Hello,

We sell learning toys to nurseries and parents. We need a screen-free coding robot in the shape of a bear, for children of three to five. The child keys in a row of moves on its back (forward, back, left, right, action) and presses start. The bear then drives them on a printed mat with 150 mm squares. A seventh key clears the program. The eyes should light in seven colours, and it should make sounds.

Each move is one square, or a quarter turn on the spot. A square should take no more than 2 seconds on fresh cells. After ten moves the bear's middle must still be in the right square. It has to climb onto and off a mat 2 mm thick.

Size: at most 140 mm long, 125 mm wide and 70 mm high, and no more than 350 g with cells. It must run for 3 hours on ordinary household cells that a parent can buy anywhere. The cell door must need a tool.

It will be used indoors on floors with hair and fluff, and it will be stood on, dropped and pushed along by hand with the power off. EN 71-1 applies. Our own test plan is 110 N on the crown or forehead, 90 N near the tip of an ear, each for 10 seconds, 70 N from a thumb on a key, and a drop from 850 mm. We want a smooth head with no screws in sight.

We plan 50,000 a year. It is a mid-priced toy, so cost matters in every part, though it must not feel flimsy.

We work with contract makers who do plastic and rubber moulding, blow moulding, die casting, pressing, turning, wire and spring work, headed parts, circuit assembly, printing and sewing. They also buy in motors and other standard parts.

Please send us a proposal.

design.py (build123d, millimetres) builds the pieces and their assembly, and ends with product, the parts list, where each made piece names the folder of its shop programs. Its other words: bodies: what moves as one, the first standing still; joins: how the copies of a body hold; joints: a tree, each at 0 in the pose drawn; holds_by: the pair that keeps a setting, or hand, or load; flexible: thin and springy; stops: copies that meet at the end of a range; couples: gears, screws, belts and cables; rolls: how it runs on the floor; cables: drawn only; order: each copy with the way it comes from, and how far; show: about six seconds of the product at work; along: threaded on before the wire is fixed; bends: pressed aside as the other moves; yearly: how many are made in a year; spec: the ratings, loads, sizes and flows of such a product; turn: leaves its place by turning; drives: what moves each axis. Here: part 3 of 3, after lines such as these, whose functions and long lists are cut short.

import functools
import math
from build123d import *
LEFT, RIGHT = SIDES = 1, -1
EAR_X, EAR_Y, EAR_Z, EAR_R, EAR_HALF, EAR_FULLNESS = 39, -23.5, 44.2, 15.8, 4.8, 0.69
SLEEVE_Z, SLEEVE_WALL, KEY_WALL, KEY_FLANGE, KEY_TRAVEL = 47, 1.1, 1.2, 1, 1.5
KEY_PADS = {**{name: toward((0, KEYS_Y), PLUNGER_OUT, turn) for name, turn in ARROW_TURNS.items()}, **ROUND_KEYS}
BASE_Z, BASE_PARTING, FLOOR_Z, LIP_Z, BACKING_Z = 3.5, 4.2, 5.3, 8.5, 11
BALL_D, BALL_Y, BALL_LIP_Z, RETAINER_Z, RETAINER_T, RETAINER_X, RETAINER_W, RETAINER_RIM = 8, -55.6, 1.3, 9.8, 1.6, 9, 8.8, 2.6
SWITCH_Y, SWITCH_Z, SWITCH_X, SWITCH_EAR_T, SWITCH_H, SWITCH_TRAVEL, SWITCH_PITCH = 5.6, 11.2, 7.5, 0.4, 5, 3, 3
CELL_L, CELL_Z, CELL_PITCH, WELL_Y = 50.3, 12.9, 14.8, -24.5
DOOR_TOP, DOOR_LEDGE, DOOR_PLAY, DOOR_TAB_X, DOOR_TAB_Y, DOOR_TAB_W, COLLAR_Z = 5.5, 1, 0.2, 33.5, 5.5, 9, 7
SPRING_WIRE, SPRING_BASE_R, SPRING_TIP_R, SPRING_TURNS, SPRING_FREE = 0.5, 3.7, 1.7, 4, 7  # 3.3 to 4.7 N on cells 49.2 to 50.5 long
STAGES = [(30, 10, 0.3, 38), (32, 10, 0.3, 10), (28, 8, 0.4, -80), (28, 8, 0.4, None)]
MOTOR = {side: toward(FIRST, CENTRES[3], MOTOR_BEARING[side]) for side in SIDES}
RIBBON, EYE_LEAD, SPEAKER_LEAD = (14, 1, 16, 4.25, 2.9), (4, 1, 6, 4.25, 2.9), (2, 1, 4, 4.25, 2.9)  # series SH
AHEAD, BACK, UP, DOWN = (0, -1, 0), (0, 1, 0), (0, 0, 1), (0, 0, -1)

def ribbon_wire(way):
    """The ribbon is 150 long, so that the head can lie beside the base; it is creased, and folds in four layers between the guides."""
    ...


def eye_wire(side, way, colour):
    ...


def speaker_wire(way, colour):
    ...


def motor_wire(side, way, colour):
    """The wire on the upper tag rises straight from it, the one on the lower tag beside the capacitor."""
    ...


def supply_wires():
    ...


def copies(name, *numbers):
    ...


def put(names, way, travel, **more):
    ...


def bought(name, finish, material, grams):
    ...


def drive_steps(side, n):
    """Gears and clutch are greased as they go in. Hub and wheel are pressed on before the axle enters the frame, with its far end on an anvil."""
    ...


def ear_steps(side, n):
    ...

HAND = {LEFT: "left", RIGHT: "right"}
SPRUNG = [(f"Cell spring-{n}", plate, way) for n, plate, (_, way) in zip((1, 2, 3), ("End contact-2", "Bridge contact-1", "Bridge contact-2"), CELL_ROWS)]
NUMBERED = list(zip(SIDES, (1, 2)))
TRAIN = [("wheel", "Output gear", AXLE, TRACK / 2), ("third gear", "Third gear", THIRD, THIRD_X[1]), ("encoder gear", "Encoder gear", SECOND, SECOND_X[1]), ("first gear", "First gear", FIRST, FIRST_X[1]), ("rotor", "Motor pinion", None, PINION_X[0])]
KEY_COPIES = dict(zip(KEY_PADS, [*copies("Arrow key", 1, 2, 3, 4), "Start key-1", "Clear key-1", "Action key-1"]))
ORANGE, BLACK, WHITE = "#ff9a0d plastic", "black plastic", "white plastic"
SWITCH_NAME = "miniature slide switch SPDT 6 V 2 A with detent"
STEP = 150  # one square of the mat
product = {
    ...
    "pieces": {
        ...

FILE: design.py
        "Cell spring": {**bought(f"conical battery spring for AA, nickel-plated, wire {SPRING_WIRE}, free length {SPRING_FREE}, 1.1 N/mm", "nickel", "spring steel", 0.1), "flexible": True},
        "Contact pill": bought("conductive carbon pill 3 x 0.5", "black rubber", "silicone", 0.01),
        "Power switch": bought(SWITCH_NAME, "nickel", "steel", 1),
        "Switch slider": bought(SWITCH_NAME, BLACK, "acetal (POM)", 0.2),
        **{f"{lead} {half}": bought(f"JST {series} {half}, {rating}", WHITE, "PA6", grams)
           for lead, series, rating, grams in (("Ribbon", "SH 14-way", "1 A", 0.25), ("Eye", "SH 4-way", "1 A", 0.1), ("Speaker", "SH 2-way", "1 A", 0.06), ("Motor", "ZH 2-way", "1 A", 0.15), ("Supply", "PH 2-way", "2 A", 0.2)) for half in ("socket", "plug")},
    },
    "bodies": {
        "body": ["Base-1", "Shell-1"],
        # hub and output gear count as one body, though the detents let them slip when the toy is pushed
        **{f"{HAND[side]} wheel": [f"{name}-{n}" for name in ("Axle", "Clutch hub", "Output gear", "Wheel", "Tyre")] for side, n in NUMBERED},
        **{f"{HAND[side]} {body}": [f"{piece}-{n}"] for side, n in NUMBERED for body, piece, _, _ in TRAIN[1:4]},
        **{f"{HAND[side]} rotor": [f"Motor rotor-{n}", f"Motor pinion-{n}"] for side, n in NUMBERED},
        **{key: [copy] for key, copy in KEY_COPIES.items()},
        "ball": ["Support ball-1"],
        "power switch": ["Switch slider-1", "Switch cap-1"],
    },
    "joins": [
        *[[f"{hand.title()} ear front-1", f"{hand.title()} ear back-1", "weld"] for hand in HAND.values()],  # ultrasonic, on a step joint round the rim and on the tongue's web
        *[[lens, "Shell-1", "glue"] for lens in copies("Eye lens", 1, 2)],
        *[[pill, "Dome mat-1", "overmould"] for pill in copies("Contact pill", *range(1, 8))],
        # the four contacts are pushed into their slots, where the barbs bite 0.18 and the door shuts them in; no join is listed for the barbs
        *[[spring, plate, "solder"] for spring, plate, _ in SPRUNG],
        ["Fuse-1", "End contact-1", "solder"],
        *[[motor, "Gear frame-1", "snap"] for motor in copies("Motor", 1, 2)],
        ["Speaker pad-1", "Speaker clamp-1", "glue"],
        ["Door nut-1", "Base-1", "press"],  # a push fit, and a rib of the shell keeps it down
        ["Switch cap-1", "Switch slider-1", "press"],  # a push fit, and the floor keeps it on
        *[[pin, "Gear frame-1", "press"] for pin in copies("Gear pin", *range(1, 7))],  # push fits, and the covers shut them in
        # the tyre is stretched over its rim; pinion, hub and wheel sit on knurls that stand 0.07 proud, and the shafts are drawn plain
        *[[f"{a}-{n}", f"{b}-{n}", how] for n in (1, 2) for a, b, how in (("Motor pinion", "Motor rotor", "press"), ("Motor capacitor", "Motor", "solder"), ("Clutch hub", "Axle", "press"), ("Wheel", "Axle", "press"), ("Tyre", "Wheel", "press"))],
        *[[part, "Main board-1", "solder"] for part in ("Encoder fork-1", "Encoder fork-2", "Ribbon socket-1", "Motor socket-1", "Motor socket-2", "Supply socket-1")],
        *[[part, "Key board-1", "solder"] for part in ("Ribbon socket-2", "Eye socket-1", "Eye socket-2", "Speaker socket-1")],
        # the plugs are held by their friction locks, and pull out by hand
        *[[f"{lead} plug-{n}", f"{lead} socket-{n}", "press"] for lead, count in (("Ribbon", 2), ("Eye", 2), ("Motor", 2), ("Speaker", 1), ("Supply", 1)) for n in range(1, count + 1)],
    ],
    "joints": [
        *[{"name": f"{HAND[side]} {body}", "type": "hinge", "on": "body", "moves": f"{HAND[side]} {body}", "at": [side * x, *(shaft or MOTOR[side])], "axis": [1, 0, 0]} for side in SIDES for body, _, shaft, x in TRAIN],
        # a finger holds a key down, and its dome brings it back; the pill meets the board after 0.5, and before a foot does even if the key is pressed at its edge
        *[{"name": key, "type": "slide", "on": "body", "moves": key, "at": [x, y, SLEEVE_Z], "axis": list(DOWN), "range": [0, KEY_TRAVEL], "holds_by": "hand"} for key, (x, y) in KEY_PADS.items()],
        {"name": "ball", "type": "ball", "on": "body", "moves": "ball", "at": [0, BALL_Y, BALL_D / 2], "axis": [1, 0, 0], "range": [-180, 180]},  # it rolls without end
        {"name": "power switch", "type": "slide", "on": "body", "moves": "power switch", "at": [0, SWITCH_Y, SWITCH_Z], "axis": [-1, 0, 0], "range": [0, SWITCH_TRAVEL], "holds_by": ["Switch slider-1", "Power switch-1"]},
    ],
    "stops": [
        *[{"joint": key, "at": at, "between": [copy, other]} for key, copy in KEY_COPIES.items() for at, other in ((0, "Shell-1"), (KEY_TRAVEL, "Key board-1"))],
        *[{"joint": "power switch", "at": at, "between": ["Switch slider-1", "Power switch-1"]} for at in (0, SWITCH_TRAVEL)],
    ],
    "bends": [["Dome mat-1", copy] for copy in KEY_COPIES.values()],
    "couples": [{"follows": f"{HAND[side]} {after[0]}", "drive": f"{HAND[side]} {before[0]}", "ratio": -wheel / pinion, "between": [f"{after[1]}-{n}", f"{before[1]}-{n}"]}
                for side, n in NUMBERED for before, after, (wheel, pinion, _, _) in zip(TRAIN, TRAIN[1:], STAGES)],
    # 0.5 mN m through 117.6 : 1 at 60% gives 35 mN m; the clutch limits the peak
    "drives": [{"joint": f"{HAND[side]} wheel", "by": [f"Motor-{n}", f"Motor rotor-{n}"], "rated": 0.03, "peak": 0.04, "speed": 360, "brake": False} for side, n in NUMBERED],
    "rolls": {"along": list(AHEAD), "wheels": [[f"{HAND[side]} wheel", f"Tyre-{n}"] for side, n in NUMBERED] + [["ball.turn", "Support ball-1"]]},
    # Supply: three AA cells, 4.5 V (3.3 to 4.8), 1.7 A as both motors start and 2 A at most; plus end > resettable fuse on its tag > power switch > supply plug > polarity FET on the main board.
    # Motors: a transistor bridge each, with every gate on its own pin for dead time, by two wires and a ZH plug; 0.3 A at rated torque. A resistor keeps each under 1 A,
    # and its own resettable fuse opens on a stall. On flat cells a start leaves 2 V for the controller, which needs 1.8. A bridge shorts its motor to brake it.
    # Encoders: one fork a side on the main board, 8 to 13 mA through its lamp, read by the controller; 230 counts a wheel turn.
    # Keys, eyes and speaker: by the 14-way ribbon to the key board; from there four wires to each eye (6 to 8 mA a colour) and two to the speaker (0.3 A).
    # Stop: the start key halts a run, and the power switch cuts all supply.
    "cables": [
        *supply_wires(),
        *[motor_wire(side, way, colour) for side in SIDES for way, colour in enumerate(("red", "blue"))],
        *[ribbon_wire(way) for way in range(RIBBON[0])],
        *[eye_wire(side, way, colour) for side in SIDES for way, colour in enumerate(("white", "red", "green", "blue"))],
        *[speaker_wire(way, colour) for way, colour in enumerate(("yellow", "black"))],
    ],
    "order": [
        {"put": ["Base-1"]},
        put(["Door nut-1", "Support ball-1"], UP, 15), put(["Ball retainer-1"], UP, 15), put(copies("Retainer screw", 1, 2), UP, 15),
        {"group": "switch", "steps": [{"put": ["Power switch-1", "Switch slider-1"]}, put(["Switch cap-1"], DOWN, 8)]},
        put(["@switch"], UP, 25), put(copies("Switch screw", 1, 2), UP, 20),
        *[{"group": f"sprung {plate}", "steps": [{"put": [plate]}, put([spring], (way, 0, 0), 6)]} for spring, plate, way in SPRUNG],
        *[put([f"@sprung {plate}"], DOWN, 25) for _, plate, _ in SPRUNG], put(["End contact-1"], DOWN, 25), put(["Fuse-1"], UP, 10),
        {"group": "drive", "steps": [{"put": ["Gear frame-1"]}, *drive_steps(LEFT, 1), *drive_steps(RIGHT, 2)]},
        put(["@drive"], UP, 35), put(copies("Frame screw", 1, 2, 3), UP, 30),
        {"group": "controller", "steps": [{"put": ["Main board-1"]}, put(["Ribbon socket-1", *copies("Motor socket", 1, 2), "Supply socket-1"], UP, 8), put(copies("Encoder fork", 1, 2), DOWN, 8)]},
        put(["@controller"], UP, 15), put(copies("Main board screw", 1, 2), UP, 12),
        put(copies("Motor plug", 1, 2), BACK, 6), put(["Supply plug-1"], AHEAD, 8),
        {"group": "head", "steps": [
            {"put": ["Shell-1"]}, *ear_steps(LEFT, 1), *ear_steps(RIGHT, 2),
            {"put": copies("Eye lens", 1, 2), "path": [[0, 18, 0], [0, 0, -35]]}, put(copies("Eye board", 1, 2), DOWN, 35),
            put(list(KEY_COPIES.values()), DOWN, 55),
            {"group": "keypad", "steps": [{"put": ["Dome mat-1"]}, put(copies("Contact pill", *range(1, 8)), DOWN, 5)]}, put(["@keypad"], DOWN, 45),
            {"group": "key board", "steps": [{"put": ["Key board-1"]}, put(["Ribbon socket-2", *copies("Eye socket", 1, 2), "Speaker socket-1"], DOWN, 8)]},
            put(["@key board"], DOWN, 45), put(copies("Key board screw", 1, 2, 3, 4), DOWN, 45),
            {"put": ["Ribbon plug-2", *copies("Eye plug", 1, 2), "Speaker plug-1"], "path": [[0, -3.3, 0], [0, 0, -40]]},
            {"group": "clamp", "steps": [{"put": ["Speaker clamp-1"]}, put(["Speaker pad-1"], UP, 6)]},
            put(["Speaker-1"], DOWN, 42), put(["@clamp"], DOWN, 40), put(copies("Speaker screw", 1, 2), DOWN, 40)]},
        # the ribbon's free end is plugged in while the head lies beside the base; the body is then closed upside down, so that the eye boards stay in their slots
        put(["Ribbon plug-1"], AHEAD, 8),
        put(["@head"], UP, 45), put(copies("Case screw", 1, 2, 3, 4), DOWN, 25),
        put(copies("Cell", 1, 2, 3), DOWN, 22),
        # the screw goes through the door first and the keeper is pushed onto it; it stands last here, where it is turned into the nut
        {"group": "door", "steps": [{"put": ["Battery door-1"]}, put(["Screw keeper-1"], UP, 5)]},
        {"put": ["@door"], "turn": {"at": [DOOR_TAB_X - DOOR_PLAY, WELL_Y, BASE_Z], "axis": [0, 1, 0], "angle": -30}, "path": [[-1.75, 0, -1.4], [0, 0, -12]]},
        put(["Door screw-1"], DOWN, 12),
    ],
    "show": [
        *[{"move": {key: depth}, "seconds": 0.15} for key in ("left key", "right key", "clear key", "forward key", "forward key", "back key", "action key", "start key") for depth in (KEY_TRAVEL, 0)],
        {"light": True, "seconds": 0.3},
        *[{"move": {"roll": squares * STEP}, "seconds": 1.5} for squares in (1, 2, 1)],
    ],
    "spec": {
        "size": [110, 126, 60],
        "grams": 260,
        "volts": 4.5,
        "watts": 2,
        "run_hours": 3,
        "drop_mm": 850,
        # after EN 71-1, each for 10 s: 110 N on the crown or the forehead, 90 N near an ear's tip; and a thumb on a key
        "loads": [{"on": "Shell-1", "newtons": 110, "way": list(DOWN), "at": [0, -18, 53]},
                  {"on": "Shell-1", "newtons": 110, "way": list(DOWN), "at": [0, -46, 46]},
                  {"on": "Left ear front-1", "newtons": 90, "way": list(BACK), "at": [EAR_X + 8.5, EAR_Y - 3.3, EAR_Z + 9.7]},
                  {"joint": "clear key", "newtons": 70}],
    },
}
